**Product brief: bench-top collaborative robot arm with gripper**

**Who and why**
- Laboratories and small assembly shops want to hand over the moving of samples and small parts between instruments.
- The arm works on an ordinary bench, with people beside it and no fence.

**What it is**
- A six-axis collaborative robot arm with a two-finger gripper, on a bench plate.
- Volume: 2,500 a year.

**Performance**
- Payload: 3 kg at the tool face, gripper included.
- Reach: 500 mm from the base axis, with the tool pointing down.
- Speed: at least 150°/s at base, shoulder and elbow, and 300°/s at the wrist joints.
- Returns to a taught point within 0.05 mm.
- The base turns at least 300° each way. The tool turns without end, for screwing lids.
- The gripper takes items up to 75 mm wide and presses with at least 75 N from each side.
- The tool end feels forces and twists in every direction.

**When power fails**
- The arm stops and holds its load. The fingertips sink by 30 mm at most.
- The gripped item stays gripped.

**Environment**
- Dust and splashes: IP54 for the whole product.

**Size and mass**
- Bench space: 500 × 550 mm at most.
- Complete with its plate: 35 kg at most.
- It must not tip at full reach, load and speed. Customers may drill their benches.

**Interfaces**
- Tool face: ISO 9409-1-50-4-M6, with an eight-pin M8 socket beside it that gives 24 V, 1.5 A.
- Foot: four M6 bolts on a 110 mm circle and two 5 mm pins, so that the arm also fits customers' own stands.
- Supply: 48 V from the control box, 300 W at most.

The designer's answer:

**What the loads come to**

The worst case is the arm stretched out level. With the wrist turned for the longest lever, three kilograms at 0.58 m are 17 N m at the shoulder. With the links I estimate 36 N m there and 20 N m at the elbow for a load at the tool face, and 7.3 N m at wrist 1 for one between the pads. Held straight out in the gripper, an item of 2.1 kg lies about 140 mm beyond the tool face and adds 3 N m at the shoulder. The gripper weighs about 0.9 kg, which leaves 2.1 kg for the item.

**Six joints from one design**

Six different joints would mean six sets of tools, and six large ones would load the shoulder with their own weight. I take one design in three sizes: Ø90 for base and shoulder, Ø75 for the elbow, Ø62 for the wrists. Only wrist 2 needs another housing, with a neck 18.7 mm longer.

The links lie side by side. The upper arm runs 120 mm beside the base axis and the forearm 27 mm, so their tubes pass with 33 mm between them and the elbow folds 160° each way. A forearm in the upper arm's own plane would run into it much sooner. The links are 243.55 and 213.2 mm long.

**Torque without play**

A planetary gear with 3 arcminutes of play would move the tool by 0.4 mm at 500 mm, eight times the allowance. Strain wave gears avoid that. With the circular spline as output, a 100:1 set gives 101:1.

Hollow frameless motors of 0.6, 0.42 and 0.125 N m give 42, 30 and 8.8 N m through the gears at an assumed 70%. The gears are rated at 39, 27 and 8.8 N m, so the shoulder has the least to spare. The motors turn at 3,030 rpm for 180°/s, and in the wrists at 6,060 rpm for 360°/s. A crossed roller bearing at each output carries the link. A 19-bit encoder reads the output itself; one step is 0.006 mm at 500 mm.

**Holding the load when power goes**

These gears can be driven backwards, so each joint needs a brake. A spring-applied friction brake would add length and several watts of holding power. Instead, a spring lifts a pin's collar between the spokes of a star on the motor shaft, and a small solenoid holds it down at 0.4 W.

The star is clamped between dry washers, so that it slips before the gear is overloaded. On the large size 85 N × 0.3 × 2 faces × 12 mm gives 0.61 N m, or 62 N m through the gear. Set 15% low, it still holds 53 N m against 36. With gear losses added, I estimate 103 N m at most, and the gear bears 110 for a moment. That 7% is thin for an estimate, so the slip must be measured from the output; if it comes out higher, the spring must be softer, for which the 53 N m leave room.

Four spokes let a joint turn 0.89° before it catches; the wrists' three let it turn 1.19°. With levers of 715, 472 and 258 mm to the fingertips, that is 24 mm of sinking. Three spokes everywhere would give 30 mm and no margin. But an arm that falls freely through that gap makes the clutches slip too: even at 103 N m the shoulder by 36 / (103 − 36) × 0.89°, another 6 mm, before elbow and wrist add theirs. So each board must short its motor's windings, on stored charge, until the arm stands still. Still to be worked out are the windings' resistance, which sets how fast the arm then sinks, the charge, and a short that holds even when the second processor has cut the gate drivers.

The motor must take the load before the pin is released: 0.36 N m on a 32 mm radius presses 11 N on the collar, and friction would use up most of the solenoid's 1.2 N.

**Ten seams that stay tight**

Flanges with axial bolts would stand out from the arm. Each seam is a spigot in a rim with radial countersunk screws: 12 M4 on the large size, which carry 217 N each when the brake slips at 103 N m. A PTFE ring and a rubber band with two sealing lips cover them. One screw is 3° out of step, so a joint goes back at the angle at which it was calibrated.

**Wires through the axes**

An outside cable would snag over two turns. Supply and data wires run through a tube in each hollow shaft, loose enough to take the twist. Wrist 3 has a four-way slip ring and turns without end. A spare cable with a capped plug is strapped along the outside; it must come off before the arm turns that far. At full load and speed the shoulder alone draws 36 × 3.14 / 0.7 = 160 W, so the control box limits the whole arm to 300 W.

**Feeling contact**

Motor current alone is blurred by gear friction. A four-spoked aluminium 7075 disc between wrist and tool flange carries silicon gauges on two faces of each spoke, which gives all three forces and three moments.

**A gripper that keeps its grip**

A gripper driven by spur gears would need its own brake. A hardened worm turns two bronze sectors at 50:1. It passes on an estimated 39%, and below half a worm can't be driven backwards. The 0.5 N m motor gives nearly 10 N m for both knuckles, or 84 N a pad over the 57 mm links.

The links form a parallelogram, so the pads stay parallel from 0.3 to 84.8 mm. A sprung joint in the outer link lets the finger curl round work that it meets low down. With the links upright, the changeover lies 20 mm above the finger's inner pivot, a third of the way up the pad.

**Keeping the plate down**

The plate is 420 × 480 × 9.53 mm stainless steel, 15.2 kg. Loose on its feet, about 29 kg, load included, at 192 mm resist 55 N m. A brake stop of 103 N m would need 55 kg, far over the limit. So four M6 bench bolts draw the plate down on aluminium spacers; each of the two on the lifting side then takes about 63 N. The bolts come in the box with nuts, and with broad washers that span the plate's 9 mm holes. Where the bench can't be drilled, limiting the controller to 36 N m at the shoulder and 30 at the base isn't enough, as the brake's 103 N m can still tip a loose plate. There the foot must be bolted to a fixed stand instead. The controller keeps the drives off until whoever sets up the arm has confirmed that plate or foot is bolted down. Neither this lock nor the set of bolts is in the model yet.

**How the pieces are made**

- Housings: 15,000 a year in four forms justify die casting in A380. Walls are 2.4 to 3.2 mm, the cored spaces have 1 to 1.5° of draft, and 0.5 mm of stock is left for machining bores and rims.
- Elbow bend: its curved inside can't be drawn on a slide, so it is sand-cast in A356 round a core, with 4.5 mm walls.
- Foot and arm tubes: 6061, turned from thick tube. In the upper tube 103 N m cause only 7 MPa.
- Caps are moulded in PC-ABS, and bands in NBR rubber.
- Shafts are turned and ground 42CrMo4; output flanges are 7075, which takes the seam threads.
- Gripper links are milled 6061.

Motors, gears, bearings, seals, encoders and solenoids are bought.

**Building and servicing**

Each joint is built and tried as a unit. The base joint goes on the foot first, while its lead can be plugged and tied from below. The arm then grows outward, and each seam is screwed and banded once its lead is through. Caps go on next, and then the gripper. For a board change the cap, the plugs, the wire clip, the plate beneath the cap with its posts, and the output encoder's ring come off. A plug on a lead through the tube must also leave its wires, as it can't pass the ring.

**Check against the brief**

- Payload: not yet shown. At the tool face the shoulder has the least margin, 39 against an estimated 36 N m, and with the item held straight out in the gripper nothing is left there. The load is to be worked out from every part's mass, and that pose tested; above 39 N m the links must be lighter or the gear larger.
- Reach: met. With the fingertips at plate height the tool axis reaches about 549 mm.
- Speed: designed for 180 and 360°/s; the windings are made to order, so to be tested.
- Return within 0.05 mm: to be tested.
- Turning: met, 360° each way at the base once the spare outside cable is taken off, and endless at the tool. How many twists the leads survive is to be tested.
- Grip: width met, 84.8 mm; force 84 N, to be tested, as it rests on the worm's estimated efficiency.
- Feeling forces: all six loads are covered; resolution to be tested.
- Power failure: at their weakest setting the brakes hold 53, 31 and 12 N m against 39, 23 and 7.3 with the item held out. The fingertips sink 24 mm from the spokes' spacing, with pin travel and clutch slip to add; together over 30 mm, so missed until the motors slow the fall, and then to be tested. By its estimated efficiency the worm holds the grip; to be tested too.
- IP54: to be tested on the arm; missed by the gripper, which is IP40 because its knuckles run with 0.25 mm gaps. Each knuckle needs a rubber seal, round its hub and along the gaps beside its plates; the seal's shape and its drag on the grip are to be worked out.
- Bench space and mass: met, 420 × 480 mm and about 27.3 kg.
- Tipping: met only when bolted down. Loose, a brake stop can tip it even in slow work close in, so it mustn't run unbolted.
- Interfaces and supply: met. The tool face has four M6 threads and a 6 mm pin hole on a 50 mm circle, and an eight-pin M8 socket for 24 V, 1.5 A; the foot takes four M6 bolts and two 5 mm pins on 110 mm. The box gives 48 V and at most 300 W.
- People beside it: missed until the limits are proved. Two processors watch each wrist and arm joint, but no safety level is claimed, and there are no joint torque sensors. With no fence, the stop, speed and force limits must be proved to the level that ISO 10218-1 asks and contact forces measured; that may call for such sensors.

The brake's hardest case is a pin that drops at full speed. Star and pin then come to an estimated 1,220 and 1,240 MPa, against a yield of about 1,440, and this must be tested first. The pin's 42CrMo4 yields so late only when hardened to about 47 HRC, which its drawing must call for.

I haven't yet put the shorted windings, the knuckle seals, the proven limits, the lock on the drives or the set of bench bolts into the model that follows. All five hold up its release.

design.py (build123d, millimetres) builds the pieces and their assembly, and ends with product, the parts list, where each made piece names the folder of its shop programs. Its other words: bodies: what moves as one, the first standing still; joins: how the copies of a body hold; joints: a tree, each at 0 in the pose drawn; stops: copies that meet at the end of a range; loops: pins that close a linkage; couples: gears, screws, belts and cables; followers: pushed along until they touch; springs: their two ends; cables: drawn only; order: each copy with the way it comes from, and how far; show: about six seconds of the product at work; carries: the load of its use; yearly: how many are made in a year; spec: the ratings, loads, sizes and flows of such a product; drives: what moves each axis; tools: tool points with their payload; harnesses: wires and cables with their ends, holds and runs, cut to length. Part 1 of 4:

FILE: design.py
"""Six-axis collaborative arm, 3 kg at 500 mm, on a bench plate, with a two-finger linkage gripper."""

import math
from functools import cache
from types import SimpleNamespace

from build123d import *


# ---------------------------------------------------------------- links and pose
SHOULDER_HEIGHT, UPPER_ARM, FOREARM = 151.85, 243.55, 213.2
WRIST_1_OFFSET, WRIST_2_OFFSET, TOOL_OFFSET = 131.05, 85.35, 92.1
UPPER_ARM_SIDE, FOREARM_SIDE = 120, 27  # centre lines of the tubes beside axis 1
UPPER_ARM_LEAN, FOREARM_RISE, WRIST_RISE = 4, 10.5, 1.5  # degrees from upright, and from level
ELBOW_FOLD = 160  # each way from straight, where wrist 1 comes up to the shoulder

# ---------------------------------------------------------------- fits, threads and casting
SLIP, BOND, TIGHT, RUN = 0.04, 0.04, 0.02, 0.06  # on a diameter: pilots, bonded seats, press fits, plain bearings
PITCH = {2: 0.4, 2.5: 0.45, 3: 0.5, 4: 0.7, 5: 0.8, 6: 1}
CLEAR = {2: 2.4, 2.5: 2.9, 3: 3.4, 4: 4.5, 5: 5.5, 6: 6.6}
CAP_HEAD = {2: (3.8, 1.5), 2.5: (4.5, 2), 3: (5.5, 2.5), 4: (7, 3), 5: (8.5, 4), 6: (10, 5)}  # ISO 4762: head, key
COUNTERBORE = {2.5: 5, 3: 6, 4: 7.5, 6: 11}
SUNK_HEAD = {2.5: 4.7, 3: 5.6, 4: 7.5}  # DIN 965
BUTTON_HEAD = {2.5: (4.7, 1.4, 1.5), 3: (5.7, 1.65, 2)}  # ISO 7380: head, height, key
PAN_HEAD = {2.5: (5, 2.1, 2.4), 3: (5.6, 2.4, 2.8)}  # ISO 14583: head, height, across the six lobes
STANDOFF_FLATS, STUD, LONG_STUD = {2.5: 4.5, 3: 5.5}, 5, 9
STOCK, DRAFT = 0.5, 1.5  # machining stock and draft of the die castings
SAND_STOCK = 2


# ---------------------------------------------------------------- the joint, in three sizes
# A joint's frame: z is its axis, toward the cap; the side port points along +x; the two axes cross at the origin.
SEAM_GAP, SEAM_SINK = 0.4, 0.25  # running gap under the band; countersunk heads lie this far under the rim
SEAM_KEY = 3  # degrees by which one screw of a seam is out of step, so that the seam fits one way only
SLIDE_RING, SLIDE_RING_SLIT, SLIDE_RING_INSET = 0.4, 0.8, 0.6
BAND_STRETCH, BAND_PROUD = 0.95, 0.2  # the band's inner radius is moulded so much under size, 2 to 3%, and is drawn into what it grips
BAND_LIP, BAND_LIP_LEAN, BAND_LIP_ROOT, BAND_LIP_TIP, BAND_LIP_PRESS = 0.9, 0.45, 0.95, 0.3, 0.2  # the sealing lip on each of its edges
O_RING, O_GROOVE, O_GROOVE_DEPTH = 0.6, 0.8, 0.45  # static seals of the gear: squeezed by 25%, in grooves filled to 79%
CAP_WALL, CAP_DRAFT, CAP_GAP, BEAD_PROUD, BEAD_HEIGHT = 2, 3, 0.8, 1.2, 3
CAP_PAD_ANGLE, CAP_PAD_SPAN, CAP_PAD, CAP_FIELD_SPAN, CAP_FIELD = 153, 60, 0.4, 28, 0.75  # the pad on the cap's skirt, and the field on it
GASKET_FREE, GASKET = 3, 2.1  # closed-cell foam, squeezed by a third in a rebate of the cap
BULKHEAD, SLEEVE_WALL = 5, 2.5
POST_ANGLES, BRAKE_ANGLE, LEAD_ANGLE, TUBE_PLUG_ANGLE = (60, 180, 300), 135, 240, 95
PLATE, PLATE_PILOT, PLATE_HUB, BRAKE_WAVE, BEARING_WAVE = 3, 1.5, 7.5, 1, 1.6  # rear plate; working heights of the wave springs
CAM_HUB, KEY, KEY_LENGTH, KEY_DEPTH = 4.5, 2, 8, 1.2  # the wave generator's hub and its DIN 6885 key
SPLINE_PILOT, SPLINE_PLAY = 1.5, 0.02  # output bearing and output flange each reach so far over the circular spline
STAR, SPOKE_TIP, SPOKE_FILLET, STAR_GAP = 1.52, 1.6, 4, 0.5
WASHER, WASHER_LAND, BRAKE_SHIM, SHAFT_FLAT = 0.75, 4, 0.5, 0.6  # the star's clutch
PIN_D, PIN_WIRE, PIN_TAIL, PIN_COLLAR_D, PIN_COLLAR, PIN_NECK, PIN_STROKE = 4, 3.9, 16, 8.1, 3, 5, 2.5  # brake pin
PIN_SPRING_D, PIN_SPRING_WIRE, PIN_SPRING_COILS, PIN_SPRING, PIN_SPRING_FREE = 3.6, 0.3, 13, 6, 10.5
SOLENOID_D, SOLENOID, SOLENOID_POLE, SOLENOID_STROKE, SOLENOID_INSET, PLUNGER_D, PLUNGER, PUSH_ROD_D = 11, 16, 4.5, 3, 1, 4, 7.5, 2
NOSE_M, NOSE_PITCH, NOSE, NOSE_NUT_FLATS, NOSE_NUT, SOLENOID_TAGS = 6, 0.5, 4, 8, 2, [(-6.6, -1.3), (-6.6, 1.3)]  # the solenoid's fixing
ENCODER_RING, OUTPUT_RING, READER, READER_GAP = 2.3, 3.5, (4, 7, 1.5), 0.5
SET_SCREW, SET_SCREW_TIP, SET_SCREW_ANGLE, DIMPLE_D, DIMPLE_HOLE = 5, 0.5, 205, 1.8, 1  # the output encoder ring's screw and its seat
BOARD, BOARD_POST, FLEXURE_POST, FLEXURE = 1.6, 15, 7, 1.21
CLIP_PEG_D, CLIP, CLIP_WALL, LEAD_GUIDE, GROMMET, GROMMET_WALL, GROMMET_LIP = 2.2, 3, 0.9, 9, 4, 0.4, 1  # what holds and guards the wires
NOTCH_CORNER = 1.5  # of the notch in the board that the bus plug passes
NANO_PEG_D, NANO_PITCH, NANO_PEGS = 1.7, 2.5, 9.68  # the two pegs of a Molex Nano-Fit right-angle header, from its first row of pins
SLIP_RING_D, SLIP_RING, SLIP_RING_EAR, SLIP_RING_PCD = 15, 8, 1.5, 32


class Size:
    """One size of joint: its named sizes, and the heights along its axis that follow from them."""

    def __init__(self, **sizes):
        vars(self).update(sizes)
        self.r = self.d / 2
        self.face = -self.nose - self.band  # of the output flange
        self.lip = self.band - SEAM_GAP  # length of a port's rim
        self.ring_z = self.face + self.flange
        self.cam_z = self.ring_z + self.ring + CAM_HUB
        self.seat = self.ring_z + self.gear_length
        self.floor = self.seat + BULKHEAD
        self.front_bearing_z = self.seat + 2.5
        self.seal_z = self.front_bearing_z - 1 - self.seal[2]
        self.hub_z = self.front_bearing_z + self.bearing[2]
        self.stack_z = self.hub_z + 1 + self.coil
        self.deck = self.stack_z + self.stack + self.coil + 1 + PLATE_PILOT  # the rear plate's seat
        self.rear_bearing_z = self.deck + PLATE_HUB - 1 - BEARING_WAVE - self.bearing[2]
        self.brake_z = self.deck + PLATE_HUB + 0.5
        self.clip_z = self.brake_z + 2 * WASHER + STAR + BRAKE_WAVE + BRAKE_SHIM
        self.board_z = self.deck + PLATE + BOARD_POST
        self.pin_z = self.board_z + BOARD - NOSE - PIN_STROKE - PIN_NECK - PIN_COLLAR  # under the collar of the brake pin, released
        self.shaft_end = self.board_z - READER[2] - READER_GAP
        self.output_ring_z = self.board_z + BOARD + READER[2] + READER_GAP
        self.flexure_z = self.board_z + BOARD + FLEXURE_POST
        self.tube_top = self.flexure_z + FLEXURE + 1
        self.arch_z = self.top - CAP_WALL - 0.5 - CLIP_WALL - self.tube_bundle / 2  # the bus crosses from its plug to the cable tube
        self.cap_seat = self.flexure_z + FLEXURE + self.cap_post
        self.race_bore = self.teeth_d + 1
        self.star_r = self.pin_r - PIN_D / 2 - STAR_GAP
        self.sleeve_r = self.stator / 2 + SLEEVE_WALL
        self.way_r = (self.sleeve_r + self.r - self.wall) / 2  # wires pass between sleeve and wall
        self.notch_half = 0.09 * self.d
        self.brim_seal = self.race_d + 2
        self.encoder_d = self.end + 10
        self.reader_r = self.encoder_d / 2 - READER[0] / 2


# slant: of the rear rim. Seals and bearings: bore, outside, width. clip: groove diameter, thickness. plug_notch: its floor from the axis, width.
LARGE = Size(name="Large", d=90, nose=56, neck=54, band=10, rim_z=38.5, slant=12, top=55, crown=5.5, blend=8, post_r=37.5, post_m=3, cap_post=12,
             rim=86, socket=79, screws=12, seam_m=4, seam_screw=10, wall=3.2,
             flange=13, gear=17, gear_d=80, gear_pcd=74, gear_length=26.5, gear_m=3, gear_screw=25, brim=2.5, race_d=65,
             ring_d=60, ring=6.5, ring_pcd=54, ring_screw=22, teeth_d=43.2, cam_seat=22,
             stator=60, stack=13, coil=4.5, air_gap_d=43, rotor_bore=33, slots=18, poles=20,
             bearing=(25, 37, 7), bearing_name=6805, seal=(25, 32, 4), end_seal=(20, 26, 4), end=20, bore=16, clip=(19, 1.2),
             tube=12.7, tube_seat=12, tube_bore=10, pin_r=35, plate_d=81.5, board_d=82, flexure_r=17,
             spline_seal=46, spokes=4, spoke_root=6.5, clutch_sheet=0.4,
             plug_notch=(29, 18.5), port_plug=(23.5, 0), plug_r=26.5, port_bundle=4, tube_bundle=4, motor_bundle=2.8)
MEDIUM = Size(name="Medium", d=75, nose=47, neck=45, band=8, rim_z=28.5, slant=18, top=50, crown=6.5, blend=6, post_r=30.5, post_m=3, cap_post=7,
              rim=71.4, socket=66, screws=12, seam_m=3, seam_screw=8, wall=2.6,
              flange=10, gear="17 short", gear_d=70, gear_pcd=64.5, gear_length=19.5, gear_m=2.5, gear_screw=18, brim=2, race_d=57,
              ring_d=55, ring=5.5, ring_pcd=50, ring_screw=18, teeth_d=43.2, cam_seat=18,
              stator=50, stack=14, coil=4, air_gap_d=35, rotor_bore=26, slots=18, poles=20,
              bearing=(20, 32, 7), bearing_name=6804, seal=(20, 26, 4), end_seal=(16, 22, 3), end=16, bore=12.5, clip=(15.2, 1),
              tube=11.11, tube_seat=10, tube_bore=8, pin_r=28.5, plate_d=68, board_d=67, flexure_r=17,
              spline_seal=44.5, spokes=4, spoke_root=5, clutch_sheet=0.35,
              plug_notch=(27, 13.5), port_plug=(20.5, 17), plug_r=22, port_bundle=4, tube_bundle=2.8, motor_bundle=2.4)
SMALL = Size(name="Small", d=62, nose=43, neck=36, band=6.35, rim_z=27, slant=12, top=45, crown=6.5, blend=4.5, post_r=24, post_m=2.5, cap_post=7,
             rim=58.6, socket=54, screws=8, seam_m=2.5, seam_screw=6, wall=2.4,
             flange=8.5, gear=11, gear_d=57, gear_pcd=51.5, gear_length=17, gear_m=2.5, gear_screw=16, brim=2, race_d=44,
             ring_d=40, ring=5, ring_pcd=35, ring_screw=16, teeth_d=28, cam_seat=13.5,
             stator=40, stack=10, coil=3.5, air_gap_d=25.5, rotor_bore=17, slots=12, poles=14,
             bearing=(15, 24, 5), bearing_name=6802, seal=(15, 21, 3), end_seal=(12, 18, 3), end=12, bore=9, clip=(11.5, 1),
             tube=7.94, tube_seat=7, tube_bore=5.3, pin_r=23, plate_d=55.5, board_d=55, flexure_r=13,
             spline_seal=29.5, spokes=3, spoke_root=5.2, clutch_sheet=0.25,
             plug_notch=(22, 14), port_plug=(17.5, 0), plug_r=17.5, port_bundle=2.6, tube_bundle=2.5, motor_bundle=2.1)
SIZES = LARGE, MEDIUM, SMALL
LONG_NECK = WRIST_1_OFFSET - FOREARM_SIDE + SMALL.face  # wrist 2's port

# ---------------------------------------------------------------- tubes and elbow bend
BEND_RISE, BEND_RUN, BEND_WALL = UPPER_ARM_SIDE - FOREARM_SIDE + MEDIUM.face, 45, 4.5
UPPER_TUBE_D, UPPER_TUBE_BORE, UPPER_TUBE = 66, 54.5, UPPER_ARM - LARGE.neck - MEDIUM.neck
FORE_TUBE_D, FORE_TUBE_BORE, FORE_TUBE = 54, 46, FOREARM - BEND_RUN - SMALL.neck
FLARE_LAND, FLARE_ANGLE = 2, 45
STRAP_AT, STRAP_WIDTH, STRAP, STRAP_ANGLE, OUTER_CABLE_D = 121, 17, 1.5, 45, 5
OUTER_PLUG_D, OUTER_PLUG, OUTER_PLUG_TAIL = 9, 26, 14

# ---------------------------------------------------------------- bench plate and foot
BENCH_WIDTH, BENCH_DEPTH, BENCH, BENCH_CORNER, BENCH_TURN, PAD_INSET = 420, 480, 9.53, 5, -4, 18
PAD_D, PAD_HEIGHT, PAD_WEB = 25, 12, 5
ANCHOR_D, ANCHOR_BESIDE, SPACER_D, SPACER, SPACER_SPIGOT = 9, 22, 18, PAD_HEIGHT - 1, 5  # for an M6 bench bolt beside each rubber foot
FOOT_D, FOOT_SKIRT, FOOT_PCD, FOOT_RECESS, FOOT_TURN = 128, 16, 110, 16.5, 33
FOOT_HEIGHT, FOOT_BORE, FOOT_PIN, FOOT_PIN_DEPTH, FOOT_SLOT = SHOULDER_HEIGHT + LARGE.face, 76, 5, 7, 2
FOOT_LEDGE, FOOT_LEDGE_D, EARTH_R, EARTH_ANGLE, EARTH_RING = 8, 56, 32, 125, 0.8
TIE_BAR, TIE_BAR_WIDTH, TIE_BAR_SPAN, TIE_BAR_OFF, TIE_SLOT, TIE_BRIDGE = 1.21, 10, 50, 20, (4, 1.6), 4  # holds the base lead in the foot
GLAND_Z, GLAND_R, GLAND_ANGLE, GLAND_M, GLAND_SEAT_D, BASE_CABLE_D = 24, 58, 45, 16, 22, 8

# ---------------------------------------------------------------- tool end; z runs from the tool face toward the wrist
TOOL_D, TOOL_PCD, TOOL_RECESS_D, TOOL_RECESS, TOOL_PIN = 63, 50, 31.5, 6.5, 6  # ISO 9409-1-50-4-M6
TOOL_FLANGE, TOOL_GAP, TOOL_LEDGE = 13, 0.5, 5
TOOL_LENGTH, TOOL_BORE, TOOL_LEDGE_D = TOOL_OFFSET + SMALL.face, 52, 39
SENSOR_Z, SENSOR, SENSOR_HUB_D, SENSOR_SPOKE, SENSOR_FILLET = TOOL_FLANGE + TOOL_GAP + TOOL_LEDGE, 4, 22, 4, 1.4  # force sensor
SENSOR_PCD, SENSOR_HUB_PCD, TOOL_POST, TOOL_POST_ANGLES, TOOL_BOARD_D = 45, 15, 5, (45, 135, 225, 315), 51
SENSOR_PIN_D, SENSOR_PIN_PLAY, SENSOR_HUB_PINS, SENSOR_RIM_PINS = 3, 0.03, (5, 175), (22.5, 157.5)  # each pair fits one way only
GAUGE_START, GAUGE_LENGTH, GAUGE_WIDTH, GAUGE, BRIDGE = 12.3, 6, 3.6, 0.3, 1.8
TOOL_SEAL_BORE, TOOL_SEAL_D, TOOL_SEAL, TOOL_SEAL_DEPTH = 49, 55, 2, 0.9
SOCKET_Z, SOCKET_R, SOCKET_SEAT_D, TOOL_TURN = 30, 30.5, 12, 174
TEST_PORT_Z, TEST_PORT_SEAT_D, TOOL_HOLE_MOUTH = 39, 5, 7

# ---------------------------------------------------------------- gripper; z runs from the tool face toward the fingertips
GRIP_D, GRIP_SKIRT, GRIP_COUPLING, GRIP_FLOOR, GRIP_BASE, GRIP_BORE = 75, 12, 9, 24, 31, 50
GRIP_PCD, GRIP_SCREW_ANGLES, GRIP_INLET_D = 58, (65, 115, 245, 295), 8
GRIP_MOTOR_D, GRIP_MOTOR, GRIP_PILOT_D, GRIP_PILOT, GRIP_SHAFT_D, GRIP_MOTOR_SCREWS = 38, 21, 10, 2, 5, 22
DRIVE_FLATS, DRIVE_PLAY, DRIVE_SOCKET, DRIVE_HOLE, DRIVE_FLOAT = 4, 0.1, 6, 7.5, 1  # the hexagon by which the motor turns the worm
MODULE, SECTOR_TEETH, WORM_D, WORM_LENGTH, WORM_NECK_D, WORM_NECK, WORM_RUN_OUT = 1, 50, 11, 16, 8.3, 1.5, 4
BASE_BUSH, PALM_BUSH, BUSH_FLANGE, END_PLAY = (8, GRIP_PILOT_D, 6, 14), (5, 8, 8, 10), 1.5, 0.2  # the worm's bushes: bore, outside, length, flange
SECTOR, THROAT, SECTOR_GAPS, SECTOR_TURN, SECTOR_PIN_R, SECTOR_POCKET, BACKLASH = 7, 5, range(-4, 6), 198, 14, 4.5, 0.1
HUB_R, HUB_GAP, CASE_ANGLE, CASE_ROOF, COVER_SCREWS, PALM_DOWELS = 9, 0.25, 68, 3, ((29, 35.2), (27.7, 62.3)), 27  # the gear case in the palm
KNUCKLE = ((MODULE * SECTOR_TEETH + WORM_D) / 2, 48.5)  # x and z of the outer pivot
INNER_PIVOT, LINK, KNUCKLE_ARM, KNUCKLE_ANGLE = (12.7, 55), 57, 32, 55
PALM_HALF, PALM_GAP, PALM_END, PALM_SCREWS = 15, 7.2, 73.5, (19, 11)
KNUCKLE_PLATE, KNUCKLE_PINS, LINK_THICK, LINK_WIDE, LINK_NARROW, LINK_PLAY = 3.42, 8, 10, 40, 27, 0.2
FINGER_WIDE, FINGER_END, TIP, TIP_LENGTH, TIP_SCREWS, RUBBER, GRIP_GAP = 17, 40, 3.42, 30, 16, 1.5, 10
PIVOT_D, LINK_PIN_D, LOCK_PIN_D, GRIP_RANGE = 5, 4, 3, (-4.9, 41)
TONGUE, TONGUE_LENGTH, CURL_HOLE_D, ELBOW_PIN, CURL_PIN, STOP_PIN = 6.8, 16, 6, 20, 16, 10  # the outer finger's pivot, and the stops
CURL_WIRE, CURL_COIL_D, CURL_PITCH, CURL_TURNS, CURL_PRELOAD, CURL_SEAT_D, CURL_SEAT = 1, 5.5, 1.05, 3, 18, 1.1, 4  # its spring

UP, DOWN = (Align.CENTER, Align.CENTER, Align.MIN), (Align.CENTER, Align.CENTER, Align.MAX)
PORT = Plane.YZ.location  # turns what is drawn about z onto the port's axis


# ================================================================ drawing helpers
def tan(degrees):
    return math.tan(math.radians(degrees))


def polar(r, degrees, *z):
    return (r * math.cos(math.radians(degrees)), r * math.sin(math.radians(degrees)), *z)


def around(n, start=0):
    return [start + 360 * k / n for k in range(n)]


def corners(points):
    """A closed outline as (point, arc centre or None). A third number breaks a corner: a chamfer, or a radius if negative."""
    out = []
    for before, (x, y, *size), after in zip(points[-1:] + points[:-1], points, points[1:] + points[:1]):
        if not size:
            out.append(((x, y), None))
            continue
        p = Vector(x, y)
        a, b = (Vector(*before[:2]) - p).normalized(), (Vector(*after[:2]) - p).normalized()
        half = math.acos(a.dot(b)) / 2
        leg = size[0] if size[0] > 0 else -size[0] / math.tan(half)
        centre = None if size[0] > 0 else tuple(p + (a + b).normalized() * (leg / math.cos(half)))[:2]
        out += [(tuple(p + a * leg)[:2], None), (tuple(p + b * leg)[:2], centre)]
    return out


def outline(points, plane=Plane.XY):
    """The face inside such an outline."""
    path, edges = corners(points), []
    for (a, _), (b, centre) in zip(path[-1:] + path[:-1], path):
        a, b = Vector(a), Vector(b)
        if centre:
            c = Vector(centre)
            edges.append(Edge.make_three_point_arc(a, c + ((a + b) / 2 - c).normalized() * (a - c).length, b))
        else:
            edges.append(Edge.make_line(a, b))
    face = Face(Wire(edges))
    return plane * (face if face.normal_at().Z > 0 else -face)


def section(points):
    """A half section of (radius, z) points, to be revolved about z."""
    return outline(points, Plane.XZ)


def turned(points):
    with BuildPart() as piece:
        revolve(section(points), Axis.Z)
    return piece.part


def ring(bore, outside, z, width, edge=0):
    broken = (edge,) if edge else ()
    return [(bore / 2, z, *broken), (outside / 2, z, *broken), (outside / 2, z + width, *broken), (bore / 2, z + width, *broken)]


def on_circle(pcd, angles, z=0):
    return [Pos(*polar(pcd / 2, a, z)) for a in angles]


def from_below(places):
    return [place * Rot(180, 0, 0) for place in places]


def radial(r, angles, z):
    """Places on a cylinder, each with its z pointing outward."""
    return [Rot(0, 0, a) * Pos(r, 0, z) * Rot(0, 90, 0) for a in angles]


def drill(places, d, depth, above=0):
    """Holes that go down from each place, in the part being built."""
    with Locations([place * Pos(0, 0, above) for place in places]):
        Cylinder(d / 2, depth + above, align=DOWN, mode=Mode.SUBTRACT)


# A seam: a spigot in a rim, with countersunk screws across both. Its frame: the spigot's face on z = 0, the rim toward +z.
def seam_angles(j):
    first, *others = around(j.screws, 180 / j.screws)
    return [first + SEAM_KEY, *others]


def seam_heads(j):
    return radial(j.rim / 2 - SEAM_SINK, seam_angles(j), j.lip / 2)


def seam_threads(j, at):
    return [at * place for place in radial(j.socket / 2, seam_angles(j), j.lip / 2)]


def rim_holes(j, at):
    head, hole = SUNK_HEAD[j.seam_m] / 2, j.seam_m / 2 + 0.1
    sunk = turned([(0, 1.25), (head + 1.25, 1.25), (hole, hole - head), (hole, (j.socket - j.rim) / 2 - 0.3), (0, (j.socket - j.rim) / 2 - 0.3)])
    return [at * place * sunk for place in seam_heads(j)]


def rim_section(j, z):
    """From the shoulder under the band, over the rim, to the floor of the socket."""
    return [(j.rim / 2, z), (j.rim / 2, z + j.lip, 0.3), (j.socket / 2, z + j.lip, 0.4), (j.socket / 2, z)]


def rim_waste(j):
    """What is machined off a cast port to leave its rim."""
    return turned([(j.r + 5, 0), *rim_section(j, 0), (0, 0), (0, j.lip + 5), (j.r + 5, j.lip + 5)])


def spigot_section(j, z, way):
    return [((j.socket - SLIP) / 2, z, 0.5), ((j.socket - SLIP) / 2, z + way * j.band)]


def slant(j, lift=0):
    return Plane((0, 0, j.rim_z + lift), x_dir=(1, 0, tan(j.slant)), z_dir=(-tan(j.slant), 0, 1))


def posts(j, z):
    return [Rot(0, 0, a) * Pos(j.post_r, 0, z) for a in POST_ANGLES]


def brake_place(j, z):
    return Pos(*polar(j.pin_r, BRAKE_ANGLE, z))


def solenoid_place(j, z):
    return Rot(0, 0, BRAKE_ANGLE) * Pos(j.pin_r - SOLENOID_INSET, 0, z)


# ================================================================ housings, caps and bands
@cache
def housing_skin(j, neck):
    """Barrel and side port, blended, with the rear cut on the slant."""
    with BuildPart() as skin:
        with Locations((0, 0, -j.nose - STOCK)):
            Cylinder(j.r, j.nose + j.top + 5, align=UP, rotation=(0, 0, 180))
        with Locations(PORT * Rot(0, 0, -90)):
            Cone(j.r - 1, j.r, neck + STOCK, align=UP)
        fillet(skin.edges().filter_by(GeomType.BSPLINE), j.blend)
        split(bisect_by=slant(j), keep=Keep.BOTTOM)
    return skin.part


def rear_room(j):
    """The inside of the barrel behind the bulkhead."""
    mouth, high = j.r - j.wall, j.top + 5
    return turned([(0, j.floor), (mouth - (j.rim_z - j.floor) * tan(1), j.floor, -0.8), (mouth + (high - j.rim_z) * tan(1), high), (0, high)])


def wire_window(j, neck):
    """The teardrop through which the wires pass from the port into the barrel."""
    low, high, narrow, wide = -0.2 * j.r, 0.66 * j.r, 0.14 * j.r, 0.3 * j.r
    with BuildPart() as window:
        for x, grow in ((0, 0), (neck, neck * tan(DRAFT))):
            with BuildSketch(Plane.YZ.offset(x)):
                add(outline([(-narrow - grow, low - grow, -narrow), (narrow + grow, low - grow, -narrow), (wide + grow, high + grow, -0.7 * wide), (-wide - grow, high + grow, -0.7 * wide)]))
        loft(ruled=True)
    return window.part


@cache
def port_room(j, neck):
    """The hollow of the side port, down to the barrel's wall, between its radial ribs."""
    shoulder, mouth = j.socket / 2 - 1.2, j.socket / 2 - STOCK
    with BuildPart() as room:
        add(PORT * Rot(0, 0, -90) * turned([(0, 0), (shoulder - neck * tan(DRAFT), 0), (shoulder, neck + STOCK), (mouth - j.lip * tan(DRAFT), neck + STOCK), (mouth, neck + j.lip + STOCK), (0, neck + j.lip + STOCK)]))
        Cylinder(j.r, 2 * j.d, rotation=(0, 0, 180), mode=Mode.SUBTRACT)
        for angle in (-45, 0, 45):
            rib = outline([(0, -1 - neck * tan(DRAFT)), (neck - 1.5, -1), (neck - 1.5, 1), (0, 1 + neck * tan(DRAFT))], Plane.XZ)
            extrude(Rot(angle, 0, 0) * rib, j.r, both=True, mode=Mode.SUBTRACT)
        add(wire_window(j, neck))
    return room.part


@cache
def housing_casting(j, neck):
    lean, mouth, hub = tan(DRAFT), j.gear_d / 2 - STOCK, j.seal[1] / 2 + 1.8
    top, nose, hub_end = j.deck + STOCK, -j.nose - STOCK, j.seal_z - 1.5
    bearing_r, stator_r, throat = j.bearing[1] / 2, j.stator / 2, j.seal[1] / 2 - 1.5
    with BuildPart() as casting:
        add(housing_skin(j, neck))
        with Locations(PORT * Pos(0, 0, neck + STOCK)):
            Cone(j.rim / 2 + STOCK + j.lip * lean, j.rim / 2 + STOCK, j.lip, align=UP)
        add(port_room(j, neck), mode=Mode.SUBTRACT)
        add(rear_room(j), mode=Mode.SUBTRACT)
        # sleeve for the stator and hub for the front bearing
        revolve(section([(0, j.floor - 1), (j.sleeve_r + (top - j.floor) * lean, j.floor - 1), (j.sleeve_r, top), (stator_r - STOCK, top),
                         (stator_r - STOCK - (top - j.stack_z) * tan(1), j.stack_z + STOCK), (stator_r - 1.2, j.stack_z + STOCK), (stator_r - 1.5, j.floor, -0.8),
                         (bearing_r + 2.8, j.floor, -0.8), (bearing_r + 2.5, j.hub_z), (0, j.hub_z)]), Axis.Z)
        for angle in (*POST_ANGLES, BRAKE_ANGLE):  # ribs from sleeve to wall, which take the posts and the brake pin
            half = PIN_D / 2 + 1.5 if angle == BRAKE_ANGLE else j.post_m / 2 + 1.3
            rib = outline([(-half - (top - j.floor) * tan(1), j.floor - 1), (half + (top - j.floor) * tan(1), j.floor - 1), (half, top), (-half, top)], Plane.YZ.offset(stator_r + 1))
            extrude(Rot(0, 0, angle) * rib, j.r - stator_r - 2.5)
        notch = outline([(-2.5, j.stack_z + j.stack), (2.5, j.stack_z + j.stack), (3.5, top + 1), (-3.5, top + 1)], Plane.YZ.offset(stator_r - 2))
        extrude(Rot(0, 0, LEAD_ANGLE) * notch, SLEEVE_WALL + 3, mode=Mode.SUBTRACT)  # for the motor's leads
        # the gear's room, and the cored way for the shaft
        revolve(section([(0, nose), (mouth, nose), (mouth - (j.seat - nose) * tan(1), j.seat - STOCK, -0.8), (hub + 0.2, j.seat - STOCK), (hub, hub_end), (throat - 0.1, hub_end),
                         (throat, j.seal_z + STOCK), (j.seal[1] / 2 - STOCK - 0.2, j.seal_z + STOCK), (j.seal[1] / 2 - STOCK, j.front_bearing_z + STOCK),
                         (bearing_r - STOCK - 0.3, j.front_bearing_z + STOCK), (bearing_r - STOCK, j.hub_z + 1), (0, j.hub_z + 1)]), Axis.Z, mode=Mode.SUBTRACT)
    return casting.part


def gear_screw_places(j, z):
    return from_below(on_circle(j.gear_pcd, around(j.screws), z))


GEAR_THREAD, POST_THREAD, DRILL_POINT = 8, 8, 0.3  # depths in the housing; a drill's point in diameters
PIN_HOLE = PIN_TAIL + PIN_SPRING - (SMALL.pin_z - SMALL.deck) - DRILL_POINT * (PIN_D - PIN_SPRING_D)  # the spring stands on the rim of the point


@cache
def make_housing(j, neck):
    bore, hub = j.gear_d / 2, j.seal[1] / 2 + 2.2
    with BuildPart() as housing:
        add(housing_casting(j, neck))
        revolve(section([(hub, -j.nose - 2), (j.r + 1, -j.nose - 2), (j.r + 1, -j.nose), (bore, -j.nose, 0.4), (bore, j.seat), (hub, j.seat)]), Axis.Z, mode=Mode.SUBTRACT)
        revolve(section([(0, j.seal_z), (j.seal[1] / 2, j.seal_z), (j.seal[1] / 2, j.front_bearing_z, 0.3), (j.bearing[1] / 2, j.front_bearing_z), (j.bearing[1] / 2, j.hub_z - 0.4),
                         (j.bearing[1] / 2 + 1, j.hub_z + 0.6), (j.bearing[1] / 2 + 1, j.stack_z), ((j.stator + BOND) / 2, j.stack_z), ((j.stator + BOND) / 2, j.deck, 0.4),
                         (j.plate_d / 2 + 0.2, j.deck), (j.plate_d / 2 + 0.2, j.deck + 1), (0, j.deck + 1)]), Axis.Z, mode=Mode.SUBTRACT)
        add(PORT * Pos(0, 0, neck) * rim_waste(j), mode=Mode.SUBTRACT)
        add(rim_holes(j, PORT * Pos(0, 0, neck)), mode=Mode.SUBTRACT)
        drill(gear_screw_places(j, j.seat), j.gear_m, GEAR_THREAD)
        drill(posts(j, j.deck), j.post_m, POST_THREAD)
        add(brake_place(j, j.deck) * turned([(0, 0), (PIN_D / 2, 0), (PIN_D / 2, -PIN_HOLE), (0, -PIN_HOLE - DRILL_POINT * PIN_D)]), mode=Mode.SUBTRACT)
    return housing.part


def cap_dome(j, inset):
    low = j.rim_z - j.r * tan(j.slant) - 2
    r = j.r - inset
    return section([(0, low), (r + (j.rim_z - low) * tan(CAP_DRAFT), low), (r - (j.top - inset - j.rim_z) * tan(CAP_DRAFT), j.top - inset, inset - j.crown), (0, j.top - inset)])


def screw_notch(j, grow):
    """The seat of a cap screw, open toward the rim; grown by the wall, it is the boss under it."""
    with BuildPart() as notch:
        with BuildSketch(Plane.XY.offset(j.cap_seat + CAP_WALL - grow)):
            with Locations((j.post_r + 6, 0)):
                SlotCenterToCenter(12, BUTTON_HEAD[j.post_m][0] + 0.8 + 1.6 * grow)
        extrude(amount=10, taper=-CAP_DRAFT)
    return notch.part


def bead_cone(j, r):
    return section([(0, j.rim_z - 20), (r + 20 * tan(1), j.rim_z - 20), (r - 20 * tan(1), j.rim_z + 20), (0, j.rim_z + 20)])


def cap_pad(j, span, proud, top):
    """A raised stretch of the skirt, from the bead up to this height, where it slopes back into the cap."""
    low, lean = j.rim_z - j.r * tan(j.slant) - 1, tan(CAP_DRAFT)
    half, edge = j.r * math.sin(math.radians(span / 2)), j.r + proud - (top - j.rim_z) * lean
    foot = half + (j.top - low) * lean
    with BuildPart() as pad:
        revolve(section([(0, low), (edge + (top - low) * lean, low), (edge, top), (edge - 3, top + 2), (0, top + 2)]), Axis.Z)
        extrude(Rot(0, 0, CAP_PAD_ANGLE) * outline([(-foot, low), (foot, low), (half, j.top), (-half, j.top)], Plane.YZ), j.d, mode=Mode.INTERSECT)
    return pad.part


@cache
def cap_outside(j):
    with BuildPart() as cap:
        revolve(bead_cone(j, j.r + BEAD_PROUD), Axis.Z)
        split(bisect_by=slant(j, CAP_GAP + BEAD_HEIGHT), keep=Keep.BOTTOM)
        fillet(cap.faces().filter_by(GeomType.PLANE).sort_by(Axis.Z)[-1].edges(), 0.5)
        revolve(cap_dome(j, 0), Axis.Z)
        add(cap_pad(j, CAP_PAD_SPAN, CAP_PAD, j.top - j.crown + 1))
        add(cap_pad(j, CAP_FIELD_SPAN, CAP_FIELD, j.rim_z + 5))
        split(bisect_by=slant(j, CAP_GAP), keep=Keep.TOP)
        add([Rot(0, 0, a) * screw_notch(j, 0) for a in POST_ANGLES], mode=Mode.SUBTRACT)
        drill(posts(j, j.cap_seat + CAP_WALL), CLEAR[j.post_m], CAP_WALL)
    return cap.part


@cache
def cap_room(j):
    with BuildPart() as room:
        revolve(bead_cone(j, j.r + 0.1), Axis.Z)
        split(bisect_by=slant(j, GASKET), keep=Keep.BOTTOM)
        revolve(cap_dome(j, CAP_WALL), Axis.Z)
        add([Rot(0, 0, a) * screw_notch(j, CAP_WALL) for a in POST_ANGLES], mode=Mode.SUBTRACT)
    return room.part


@cache
def make_cap(j):
    with BuildPart() as cap:
        add(cap_outside(j))
        add(cap_room(j), mode=Mode.SUBTRACT)
    return cap.part


def gasket_radii(j):
    """Half axes of the gasket's outer and inner edge."""
    return [(r / math.cos(math.radians(j.slant)), r) for r in (j.r - 0.1, j.r - 3.3)]


@cache
def make_gasket(j):
    outer, inner = gasket_radii(j)
    with BuildPart() as gasket:
        with BuildSketch():
            Ellipse(*outer)
            Ellipse(*inner, mode=Mode.SUBTRACT)
        extrude(amount=GASKET_FREE)
    return gasket.part


def band_section(j):
    """Each edge has a lip that leans outward and bears on the machined shoulder beside it, so the band shuts its groove on both sides.
    The lips are drawn free; fitted and greased, each presses with about 0.1 N a millimetre, and drags with 0.4 N m at most."""
    inside, outside = j.rim / 2 + SLIDE_RING - BAND_STRETCH, j.r + BAND_PROUD
    tip, root = inside + BAND_LIP_LEAN, inside + BAND_LIP_ROOT
    edge = [(inside, BAND_LIP), (tip, -BAND_LIP_PRESS), (tip + BAND_LIP_TIP, -BAND_LIP_PRESS), (root + 0.3, BAND_LIP_PRESS), (root, BAND_LIP), (outside, BAND_LIP + 0.2)]
    return edge + [(r, j.band - z) for r, z in edge[::-1]]


@cache
def make_band(j):
    with BuildPart() as band:
        revolve(section(band_section(j)), Axis.Z)
    return band.part


@cache
def make_slide_ring(j):  # open, so that it goes on over the tightened screws
    with BuildPart() as slide:
        revolve(section(ring(j.rim, j.rim + 2 * SLIDE_RING, 0, j.band - 2 * SLIDE_RING_INSET)), Axis.Z)
        Box(j.d, SLIDE_RING_SLIT, 2 * j.band, align=(Align.MIN, Align.CENTER, Align.CENTER), mode=Mode.SUBTRACT)
    return slide.part


# ================================================================ tubes, elbow bend, foot and bench plate
def flare_section(j, d, z, way):
    """A tube's end: spigot, shoulder, and the cone down to the tube."""
    land = z + way * (j.band + FLARE_LAND)
    return [*spigot_section(j, z, way), (j.r, z + way * j.band, 0.3), (j.r, land, -2), (d / 2, land + way * (j.r - d / 2) / tan(FLARE_ANGLE), -5)]


def upper_tube_section():
    mouth = LARGE.socket / 2 - 7
    return [(mouth, 0, 0.5), *flare_section(LARGE, UPPER_TUBE_D, 0, 1), *flare_section(MEDIUM, UPPER_TUBE_D, UPPER_TUBE, -1)[::-1],
            (UPPER_TUBE_BORE / 2, UPPER_TUBE, 0.5), (UPPER_TUBE_BORE / 2, 22), (mouth, 16)]


def forearm_tube_section():
    return [(FORE_TUBE_BORE / 2, 0, 0.5), *flare_section(SMALL, FORE_TUBE_D, 0, 1), *flare_section(SMALL, FORE_TUBE_D, FORE_TUBE, -1)[::-1], (FORE_TUBE_BORE / 2, FORE_TUBE, 0.5)]


def far_end(length):
    return Pos(0, 0, length) * Rot(0, 180, 0)


@cache
def make_upper_tube():
    with BuildPart() as tube:
        revolve(section(upper_tube_section()), Axis.Z)
        drill(seam_threads(LARGE, Pos()), LARGE.seam_m, 8)
        drill(seam_threads(MEDIUM, far_end(UPPER_TUBE)), MEDIUM.seam_m, 7)
    return tube.part


@cache
def make_forearm_tube():
    with BuildPart() as tube:
        revolve(section(forearm_tube_section()), Axis.Z)
        drill(seam_threads(SMALL, Pos()) + seam_threads(SMALL, far_end(FORE_TUBE)), SMALL.seam_m, 5)
    return tube.part


# The bend's frame: the elbow's output face on z = 0, the forearm along +x.
BEND_PORTS = (MEDIUM, Rot(180, 0, 0)), (SMALL, Pos(BEND_RUN, 0, BEND_RISE) * PORT)


@cache
def bend_body(wall=0, collar=0):
    """A quarter turn through nine round sections; the room inside it narrows by a collar at each port."""
    with BuildPart() as body:
        for k in range(9):
            turn, ease = 90 * k / 8, (1 - math.cos(math.pi * k / 8)) / 2
            c, s = polar(1, turn)
            with BuildSketch(Plane((BEND_RUN * (1 - c), 0, BEND_RISE * s), x_dir=(c, 0, -s), z_dir=(s, 0, c))):
                Circle(MEDIUM.r + (SMALL.r - MEDIUM.r) * ease - wall - collar * (2 * ease - 1) ** 4)
        loft()
    return body.part


BEND_COLLAR = 2


@cache
def make_elbow_bend():
    with BuildPart() as bend:
        add(bend_body())
        add(bend_body(BEND_WALL, BEND_COLLAR), mode=Mode.SUBTRACT)
        for j, at in BEND_PORTS:
            add(at * turned(rim_section(j, 0)))
            add(rim_holes(j, at), mode=Mode.SUBTRACT)
    return bend.part


def foot_section():
    return [(FOOT_LEDGE_D / 2, 0, 1), (FOOT_D / 2, 0, 0.8), (FOOT_D / 2, FOOT_SKIRT, -5), (LARGE.r, FOOT_HEIGHT - 3, -8), (LARGE.r, FOOT_HEIGHT, 0.3),
            *rim_section(LARGE, FOOT_HEIGHT), (FOOT_BORE / 2, FOOT_HEIGHT), (FOOT_BORE / 2, FOOT_LEDGE), (FOOT_LEDGE_D / 2, FOOT_LEDGE, 0.5)]


FOOT_BOLTS, FOOT_PINS = around(4), around(2, 135)
GLAND_PLACE, EARTH_PLACE = radial(GLAND_R, [GLAND_ANGLE], GLAND_Z)[0], Rot(0, 0, EARTH_ANGLE) * Pos(EARTH_R, 0, FOOT_LEDGE)
TIE_BAR_PLACE, TIE_BAR_SCREWS = Rot(0, 0, GLAND_ANGLE) * Pos(-TIE_BAR_OFF, 0, FOOT_LEDGE), list(GridLocations(0, TIE_BAR_SPAN, 1, 2))


@cache
def make_foot():
    with BuildPart() as foot:
        revolve(section(foot_section()), Axis.Z)
        with BuildSketch(Plane.XY.offset(FOOT_SKIRT)):
            with PolarLocations(FOOT_PCD / 2 + 10, len(FOOT_BOLTS)):
                SlotCenterToCenter(20, FOOT_RECESS)
        extrude(amount=FOOT_HEIGHT, mode=Mode.SUBTRACT)
        drill(on_circle(FOOT_PCD, FOOT_BOLTS, FOOT_SKIRT), CLEAR[6], FOOT_SKIRT)
        drill(from_below(on_circle(FOOT_PCD, FOOT_PINS[:1])), FOOT_PIN + SLIP / 2, FOOT_PIN_DEPTH)
        with BuildSketch():  # the second pin stands in a slot
            with Locations(polar(FOOT_PCD / 2, FOOT_PINS[1])):
                SlotCenterToCenter(FOOT_SLOT, FOOT_PIN + SLIP, rotation=FOOT_PINS[1])
        extrude(amount=FOOT_PIN_DEPTH, mode=Mode.SUBTRACT)
        drill([EARTH_PLACE, *[TIE_BAR_PLACE * place for place in TIE_BAR_SCREWS]], 4, FOOT_LEDGE)
        drill([GLAND_PLACE], GLAND_SEAT_D, 0, above=10)
        drill([GLAND_PLACE], GLAND_M, GLAND_R - FOOT_BORE / 2 + 2)
        add(rim_holes(LARGE, Pos(0, 0, FOOT_HEIGHT)), mode=Mode.SUBTRACT)
    return foot.part


@cache
def make_tie_bar():  # a tie through its slots ends the base lead's twist before the plug
    with BuildPart() as bar:
        with BuildSketch():
            SlotCenterToCenter(TIE_BAR_SPAN, TIE_BAR_WIDTH, rotation=90)
            with Locations(TIE_BAR_SCREWS):
                Circle(CLEAR[4] / 2, mode=Mode.SUBTRACT)
            with GridLocations(0, TIE_BRIDGE + TIE_SLOT[1], 1, 2):
                SlotOverall(*TIE_SLOT, mode=Mode.SUBTRACT)
        extrude(amount=TIE_BAR)
    return bar.part


def bench_outline():
    return [(x * BENCH_WIDTH / 2, y * BENCH_DEPTH / 2, -BENCH_CORNER) for x, y in ((-1, -1), (1, -1), (1, 1), (-1, 1))]


BENCH_PADS = list(GridLocations(BENCH_WIDTH - 2 * PAD_INSET, BENCH_DEPTH - 2 * PAD_INSET, 2, 2))
BENCH_BOLTS, BENCH_PINS = (on_circle(FOOT_PCD, [a + FOOT_TURN - BENCH_TURN for a in angles], BENCH) for angles in (FOOT_BOLTS, FOOT_PINS))
# Loose on its feet the plate resists 55 N m of tipping, so the controller's limits are then set to 36 N m at the shoulder and 30 at the base.
# For full reach and speed four M6 bolts draw it down on its spacers, metal on bench: a brake stop of 103 N m pulls each of two with 65 N.
BENCH_ANCHORS = [Pos(0, 0, BENCH) * place for place in GridLocations(BENCH_WIDTH - 2 * PAD_INSET, BENCH_DEPTH - 2 * (PAD_INSET + ANCHOR_BESIDE), 2, 2)]


@cache
def make_bench_plate():
    with BuildPart() as plate:
        extrude(outline(bench_outline()), BENCH)
        drill(BENCH_BOLTS, 6, BENCH)
        drill(BENCH_PINS, FOOT_PIN - TIGHT, BENCH)
        drill(from_below(BENCH_PADS), 5, BENCH)
        drill(BENCH_ANCHORS, ANCHOR_D, BENCH)
    return plate.part


def spacer_section():
    bore, spigot = CLEAR[6] / 2, ANCHOR_D / 2 + TIGHT
    return [(bore, -SPACER, 0.3), (SPACER_D / 2, -SPACER, 0.5), (SPACER_D / 2, 0, 0.3), (spigot, 0), (spigot, SPACER_SPIGOT, 0.4), (bore, SPACER_SPIGOT, 0.3)]


@cache
def make_anchor_spacer():  # clear of the bench until its bolt has squeezed the rubber foot by a millimetre
    with BuildPart() as spacer:
        revolve(section(spacer_section()), Axis.Z)
    return spacer.part


# ================================================================ tool end
def tool_housing_section():
    low = TOOL_FLANGE + TOOL_GAP
    return [(TOOL_LEDGE_D / 2, low + TOOL_SEAL_DEPTH), (TOOL_SEAL_D / 2 + 0.2, low + TOOL_SEAL_DEPTH), (TOOL_SEAL_D / 2 + 0.2, low), (TOOL_D / 2, low, 0.4), (TOOL_D / 2, TOOL_LENGTH, 0.5),
            *rim_section(SMALL, TOOL_LENGTH), (TOOL_BORE / 2, TOOL_LENGTH), (TOOL_BORE / 2, SENSOR_Z), (TOOL_LEDGE_D / 2, SENSOR_Z, 0.3)]


SENSOR_SCREWS, SENSOR_HUB_SCREWS, TOOL_BOLTS, TOOL_PIN_ANGLE = around(4), around(4, 45), around(4), 45
SOCKET_PLACE, TEST_PORT = (radial(SOCKET_R, [0], z)[0] for z in (SOCKET_Z, TEST_PORT_Z))


@cache
def make_tool_housing():
    with BuildPart() as housing:
        revolve(section(tool_housing_section()), Axis.Z)
        drill(on_circle(SENSOR_PCD, SENSOR_SCREWS + list(TOOL_POST_ANGLES), SENSOR_Z), 2.5, TOOL_LEDGE)
        drill(on_circle(SENSOR_PCD, SENSOR_RIM_PINS, SENSOR_Z), SENSOR_PIN_D - TIGHT, TOOL_LEDGE)
        drill([SOCKET_PLACE], SOCKET_SEAT_D, 0, above=3)
        drill([SOCKET_PLACE], 8, 6)
        drill([TEST_PORT], TEST_PORT_SEAT_D, 0, above=3)  # for the leak test; a screw shuts it
        drill([TEST_PORT], 2.5, 6)
        add(rim_holes(SMALL, Pos(0, 0, TOOL_LENGTH)), mode=Mode.SUBTRACT)
    return housing.part


@cache
def make_tool_seal():  # soft closed-cell foam: squeezed by 30% it loads the force sensor with only 5 N
    with BuildPart() as seal:
        with BuildSketch():
            Circle(TOOL_SEAL_D / 2)
            Circle(TOOL_SEAL_BORE / 2, mode=Mode.SUBTRACT)
        extrude(amount=TOOL_SEAL)
    return seal.part


def tool_flange_section():
    return [(0, TOOL_RECESS), (TOOL_RECESS_D / 2, TOOL_RECESS), (TOOL_RECESS_D / 2, 0, 0.5), ((TOOL_D - SLIP) / 2, 0, 0.8), ((TOOL_D - SLIP) / 2, TOOL_FLANGE, 0.4),
            (SENSOR_HUB_D / 2, TOOL_FLANGE, -1), (SENSOR_HUB_D / 2, SENSOR_Z, 0.3), ((SENSOR_PILOT_D - SLIP) / 2, SENSOR_Z), ((SENSOR_PILOT_D - SLIP) / 2, SENSOR_Z + 2, 0.4), (0, SENSOR_Z + 2)]


TOOL_THREAD, SENSOR_THREAD, SENSOR_PILOT_D = 10, 8, 8


@cache
def make_tool_flange():
    with BuildPart() as flange:
        revolve(section(tool_flange_section()), Axis.Z)
        drill(from_below(on_circle(TOOL_PCD, TOOL_BOLTS)), 6, TOOL_THREAD)
        drill(from_below(on_circle(TOOL_PCD, [TOOL_PIN_ANGLE])), TOOL_PIN, TOOL_RECESS)
        with Locations(on_circle(TOOL_PCD, [*TOOL_BOLTS, TOOL_PIN_ANGLE])):
            Cone(TOOL_HOLE_MOUTH / 2, TOOL_HOLE_MOUTH / 2 - 1, 1, align=UP, mode=Mode.SUBTRACT)
        drill(on_circle(SENSOR_HUB_PCD, SENSOR_HUB_SCREWS, SENSOR_Z), 3, SENSOR_THREAD)
        drill(on_circle(SENSOR_HUB_PCD, SENSOR_HUB_PINS, SENSOR_Z), SENSOR_PIN_D - TIGHT, SENSOR + 1)
    return flange.part


def sensor_windows(corner=SENSOR_FILLET):
    """The four openings between the sensor's hub, spokes and rim."""
    with BuildSketch() as windows:
        Circle(TOOL_LEDGE_D / 2)
        Circle(SENSOR_HUB_D / 2, mode=Mode.SUBTRACT)
        with PolarLocations(0, 2, angular_range=180):
            Rectangle(TOOL_BORE, SENSOR_SPOKE, mode=Mode.SUBTRACT)
        fillet(windows.vertices(), corner)
    return windows.sketch


def sensor_pins(z):
    return on_circle(SENSOR_PCD, SENSOR_RIM_PINS, z) + on_circle(SENSOR_HUB_PCD, SENSOR_HUB_PINS, z)


def sensor_section():
    return ring(SENSOR_PILOT_D, TOOL_BORE - SLIP, 0, SENSOR, 0.4)


@cache
def make_force_sensor():
    """Each spoke is gauged at its root, on top and on one flank: eight bridges give the three forces and the three moments.
    30 N of thrust strains them by 20 millionths, 2.6 mV/V; the brake's 23 N m stress the spokes with 270 MPa at most."""
    with BuildPart() as sensor:
        revolve(section(sensor_section()), Axis.Z)
        extrude(sensor_windows(), SENSOR, mode=Mode.SUBTRACT)
        drill(on_circle(SENSOR_PCD, SENSOR_SCREWS + list(TOOL_POST_ANGLES), SENSOR), CLEAR[2.5], SENSOR)
        drill(on_circle(SENSOR_HUB_PCD, SENSOR_HUB_SCREWS, SENSOR), CLEAR[3], SENSOR)
        drill(sensor_pins(SENSOR), SENSOR_PIN_D + SENSOR_PIN_PLAY, SENSOR)
    return sensor.part


TOOL_NOTCH_R = 16

@cache
def make_tool_board():
    with BuildPart() as board:
        with BuildSketch():
            Circle(TOOL_BOARD_D / 2)
            with PolarLocations(TOOL_NOTCH_R + 10, 4):  # the gauges' leads come up here
                RectangleRounded(20, 7, 2, mode=Mode.SUBTRACT)
            with Locations(on_circle(SENSOR_PCD, TOOL_POST_ANGLES)):
                Circle(2.7 / 2, mode=Mode.SUBTRACT)
        extrude(amount=BOARD)
    return board.part


# ================================================================ inside a joint: made pieces
def flange_section(j):
    pilot, seal_floor = j.ring_z + SPLINE_PILOT, j.ring_z - j.end_seal[2] - 1
    return [(j.tube_seat / 2, j.face, 0.3), ((j.socket - SLIP) / 2, j.face, 0.5), ((j.socket - SLIP) / 2, pilot, 0.3), (j.ring_d / 2, pilot, 0.3), (j.ring_d / 2, j.ring_z),
            (j.end_seal[1] / 2, j.ring_z, 0.3), (j.end_seal[1] / 2, seal_floor + 0.7), (j.end_seal[1] / 2 - 1.5, seal_floor + 0.7), (j.end_seal[1] / 2 - 1.5, seal_floor), (j.tube_seat / 2, seal_floor)]


def ring_screw_places(j, z):
    return from_below(on_circle(j.ring_pcd, around(j.screws), z))


@cache
def make_output_flange(j):
    with BuildPart() as flange:
        revolve(section(flange_section(j)), Axis.Z)
        drill(ring_screw_places(j, j.face), CLEAR[j.gear_m], j.flange)
        drill(ring_screw_places(j, j.face), COUNTERBORE[j.gear_m], j.gear_m + 0.3)
        drill(seam_threads(j, Pos(0, 0, j.face)), j.seam_m, j.seam_screw)
    return flange.part


def shaft_seats(j):
    """Diameter, start and end of the ground seats: flange seal, wave generator, front seal and bearing, rear bearing."""
    step, bearing = j.ring_z + 0.3, j.bearing[0] + TIGHT / 2
    return (j.end, j.ring_z - j.end_seal[2] - 0.5, step), (j.cam_seat - BOND / 2, step, j.cam_z), (bearing, j.cam_z, j.hub_z), (bearing, j.rear_bearing_z, j.brake_z)


def shaft_section(j, stock=0):
    (nose, tip, step), (cam, *_), (seat, *_), _ = [(d / 2 + stock, start, stop) for d, start, stop in shaft_seats(j)]
    end, rotor, rotor_z, shoulder = j.end / 2, (j.rotor_bore - BOND) / 2, j.stack_z - 2, min(j.bearing[0] / 2 + 1.5, j.rotor_bore / 2 - 0.2)
    return [(j.bore / 2, tip, 0.3), (nose, tip, 0.4 + stock), (nose, step), (cam, step, 0.2 + stock), (cam, j.cam_z), (seat, j.cam_z, 0.3 + stock), (seat, j.hub_z), (shoulder, j.hub_z),
            (shoulder, j.hub_z + 1), (j.rotor_bore / 2 + 0.8, j.hub_z + 1), (j.rotor_bore / 2 + 0.8, rotor_z), (rotor, rotor_z), (rotor, rotor_z + j.stack + 4), (shoulder, rotor_z + j.stack + 6),
            (shoulder, j.rear_bearing_z), (seat, j.rear_bearing_z), (seat, j.brake_z, 0.3 + stock), (end, j.brake_z), (end, j.shaft_end, 0.3), (j.bore / 2, j.shaft_end, 0.3)]


def clip_groove(j):
    """Diameter, lower edge and width of the groove for a DIN 471 circlip."""
    return j.clip[0], j.clip_z - 0.1, j.clip[1] + 0.1


def key_place(j):
    """The floor of the keyway."""
    return radial(j.cam_seat / 2 - KEY_DEPTH, [0], j.cam_z - KEY_LENGTH / 2 - 0.3)[0]


@cache
def make_key():
    with BuildPart() as key:
        with BuildSketch():
            SlotOverall(KEY_LENGTH, KEY)
        extrude(amount=KEY)
    return key.part


@cache
def make_motor_shaft(j):
    floor, z, width = clip_groove(j)
    with BuildPart() as shaft:
        revolve(section(shaft_section(j)), Axis.Z)
        revolve(section(ring(floor, j.end + 1, z, width)), Axis.Z, mode=Mode.SUBTRACT)
        add(key_place(j) * make_key(), mode=Mode.SUBTRACT)
        with Locations((j.end / 2 - SHAFT_FLAT, 0, j.brake_z)):  # drives the friction washers
            Box(2 * SHAFT_FLAT, j.end, j.shaft_end - j.brake_z, align=(Align.MIN, Align.CENTER, Align.MIN), mode=Mode.SUBTRACT)
    return shaft.part


def cable_tube_section(j):
    seat, low, top = (j.tube_seat - BOND) / 2, j.ring_z - j.end_seal[2] - 1, j.tube_top
    return [(j.tube_bore / 2, j.face, 0.3), (seat, j.face, 0.3), (seat, low), (j.tube / 2, low), (j.tube / 2, j.output_ring_z), (seat, j.output_ring_z), (seat, top, 0.3), (j.tube_bore / 2, top, 0.3)]


def dimple_place(j):
    """The conical seat that gives the output encoder's ring its one angle on the tube."""
    return radial((j.tube_seat - BOND) / 2, [SET_SCREW_ANGLE], j.output_ring_z + OUTPUT_RING / 2)[0]


@cache
def make_cable_tube(j):
    with BuildPart() as tube:
        revolve(section(cable_tube_section(j)), Axis.Z)
        add(dimple_place(j) * turned([(0, 0), (DIMPLE_D / 2, 0), (DIMPLE_HOLE / 2, (DIMPLE_HOLE - DIMPLE_D) / 2), (DIMPLE_HOLE / 2, -2), (0, -2)]), mode=Mode.SUBTRACT)
    return tube.part


def wire_notches(j, angles=(0, LEAD_ANGLE)):
    """Where the bus and the motor's leads pass the rear plate, and the leads the board."""
    with BuildSketch() as notches:
        with Locations([Rot(0, 0, a) * Pos(j.sleeve_r + 7, 0) for a in angles]):
            RectangleRounded(15, 2 * j.notch_half, 3.5)
    return notches.sketch


def plug_notch_corner(j):
    floor, width = j.plug_notch
    return floor, width - j.notch_half


def plug_notch_outline(j):
    """Between this notch in the board and the barrel's wall the finished bus plug passes end-on."""
    floor, side = plug_notch_corner(j)
    return [(floor, -j.notch_half, -NOTCH_CORNER), (j.r, -j.notch_half), (j.r, side), (floor, side, -NOTCH_CORNER)]


def clip_hole(j):
    """Beside that notch, for the clip that holds the wires in it."""
    y = plug_notch_corner(j)[1] + 2.5
    return math.sqrt((j.board_d / 2 - 3.5) ** 2 - y ** 2), y


def guide_pegs(j):
    """On both sides of the notch for the motor's leads."""
    y = j.notch_half + 2.5
    return [(math.sqrt((j.way_r - 0.6) ** 2 - y ** 2), side * y) for side in (-1, 1)]


def guide_holes(j, z):
    return [Rot(0, 0, LEAD_ANGLE) * Pos(*peg, z) for peg in guide_pegs(j)]


def arch_place(j, z):
    """Of the clip that holds the bus between the cable tube and its plug."""
    return Rot(0, 0, TUBE_PLUG_ANGLE) * Pos(j.flexure_r + 0.5, 0, z)


def rear_plate_section(j):
    pilot, seat, top = (j.stator - SLIP / 2) / 2, j.bearing[1] / 2, j.deck + PLATE_HUB
    return [(seat, j.deck - PLATE_PILOT, 0.4), (pilot, j.deck - PLATE_PILOT, 0.4), (pilot, j.deck), (j.plate_d / 2, j.deck, 0.3), (j.plate_d / 2, j.deck + PLATE, 0.3),
            (seat + 2.5, j.deck + PLATE, -1), (seat + 2.5, top, 0.4), (seat - 2.5, top), (seat - 2.5, top - 1), (seat, top - 1)]


@cache
def make_rear_plate(j):
    with BuildPart() as plate:
        revolve(section(rear_plate_section(j)), Axis.Z)
        extrude(Pos(0, 0, j.deck) * wire_notches(j), PLATE, mode=Mode.SUBTRACT)
        drill(posts(j, j.deck + PLATE), CLEAR[j.post_m], PLATE)
        drill([brake_place(j, j.deck + PLATE)], CLEAR[PIN_D], PLATE)
        drill(guide_holes(j, j.deck + PLATE), CLIP_PEG_D, PLATE)
    return plate.part


@cache
def make_brake_star(j):
    """Few spokes, so that it is light, tapered to bend evenly when one meets the pin. At full speed the large, medium and small star bring 0.12, 0.06 and 0.10 J
    of their own: 1100, 1000 and 1220 MPa in the spoke and up to 1240 in the pin, both of which yield at about 1440."""
    hub = j.end / 2 + WASHER_LAND + 0.5
    with BuildPart() as star:
        with BuildSketch() as flat:
            Circle(hub)
            with PolarLocations(0, j.spokes):
                add(outline([(hub - 1, -j.spoke_root / 2), (j.star_r, -SPOKE_TIP / 2, -0.5), (j.star_r, SPOKE_TIP / 2, -0.5), (hub - 1, j.spoke_root / 2)]))
            fillet([v for v in flat.vertices() if math.hypot(v.X, v.Y) < hub + 0.01], SPOKE_FILLET)
            Circle(j.end / 2 + 0.1, mode=Mode.SUBTRACT)
        extrude(amount=STAR)
    return star.part


def brake_pin_section():
    r, collar, top = PIN_WIRE / 2, PIN_COLLAR_D / 2, PIN_COLLAR + PIN_NECK
    return [(0, -PIN_TAIL), (r, -PIN_TAIL, 0.2), (r, 0, -0.5), (collar, 0, 0.3), (collar, PIN_COLLAR, 0.3), (r, PIN_COLLAR, -0.5), (r, top, 0.2), (0, top)]


@cache
def make_brake_pin():
    with BuildPart() as pin:
        revolve(section(brake_pin_section()), Axis.Z)
    return pin.part


@cache
def make_brake_spring():
    with BuildPart() as spring:
        Cylinder(PIN_SPRING_D / 2, PIN_SPRING, align=UP)
        Cylinder(PIN_SPRING_D / 2 - PIN_SPRING_WIRE, PIN_SPRING, align=UP, mode=Mode.SUBTRACT)
    return spring.part
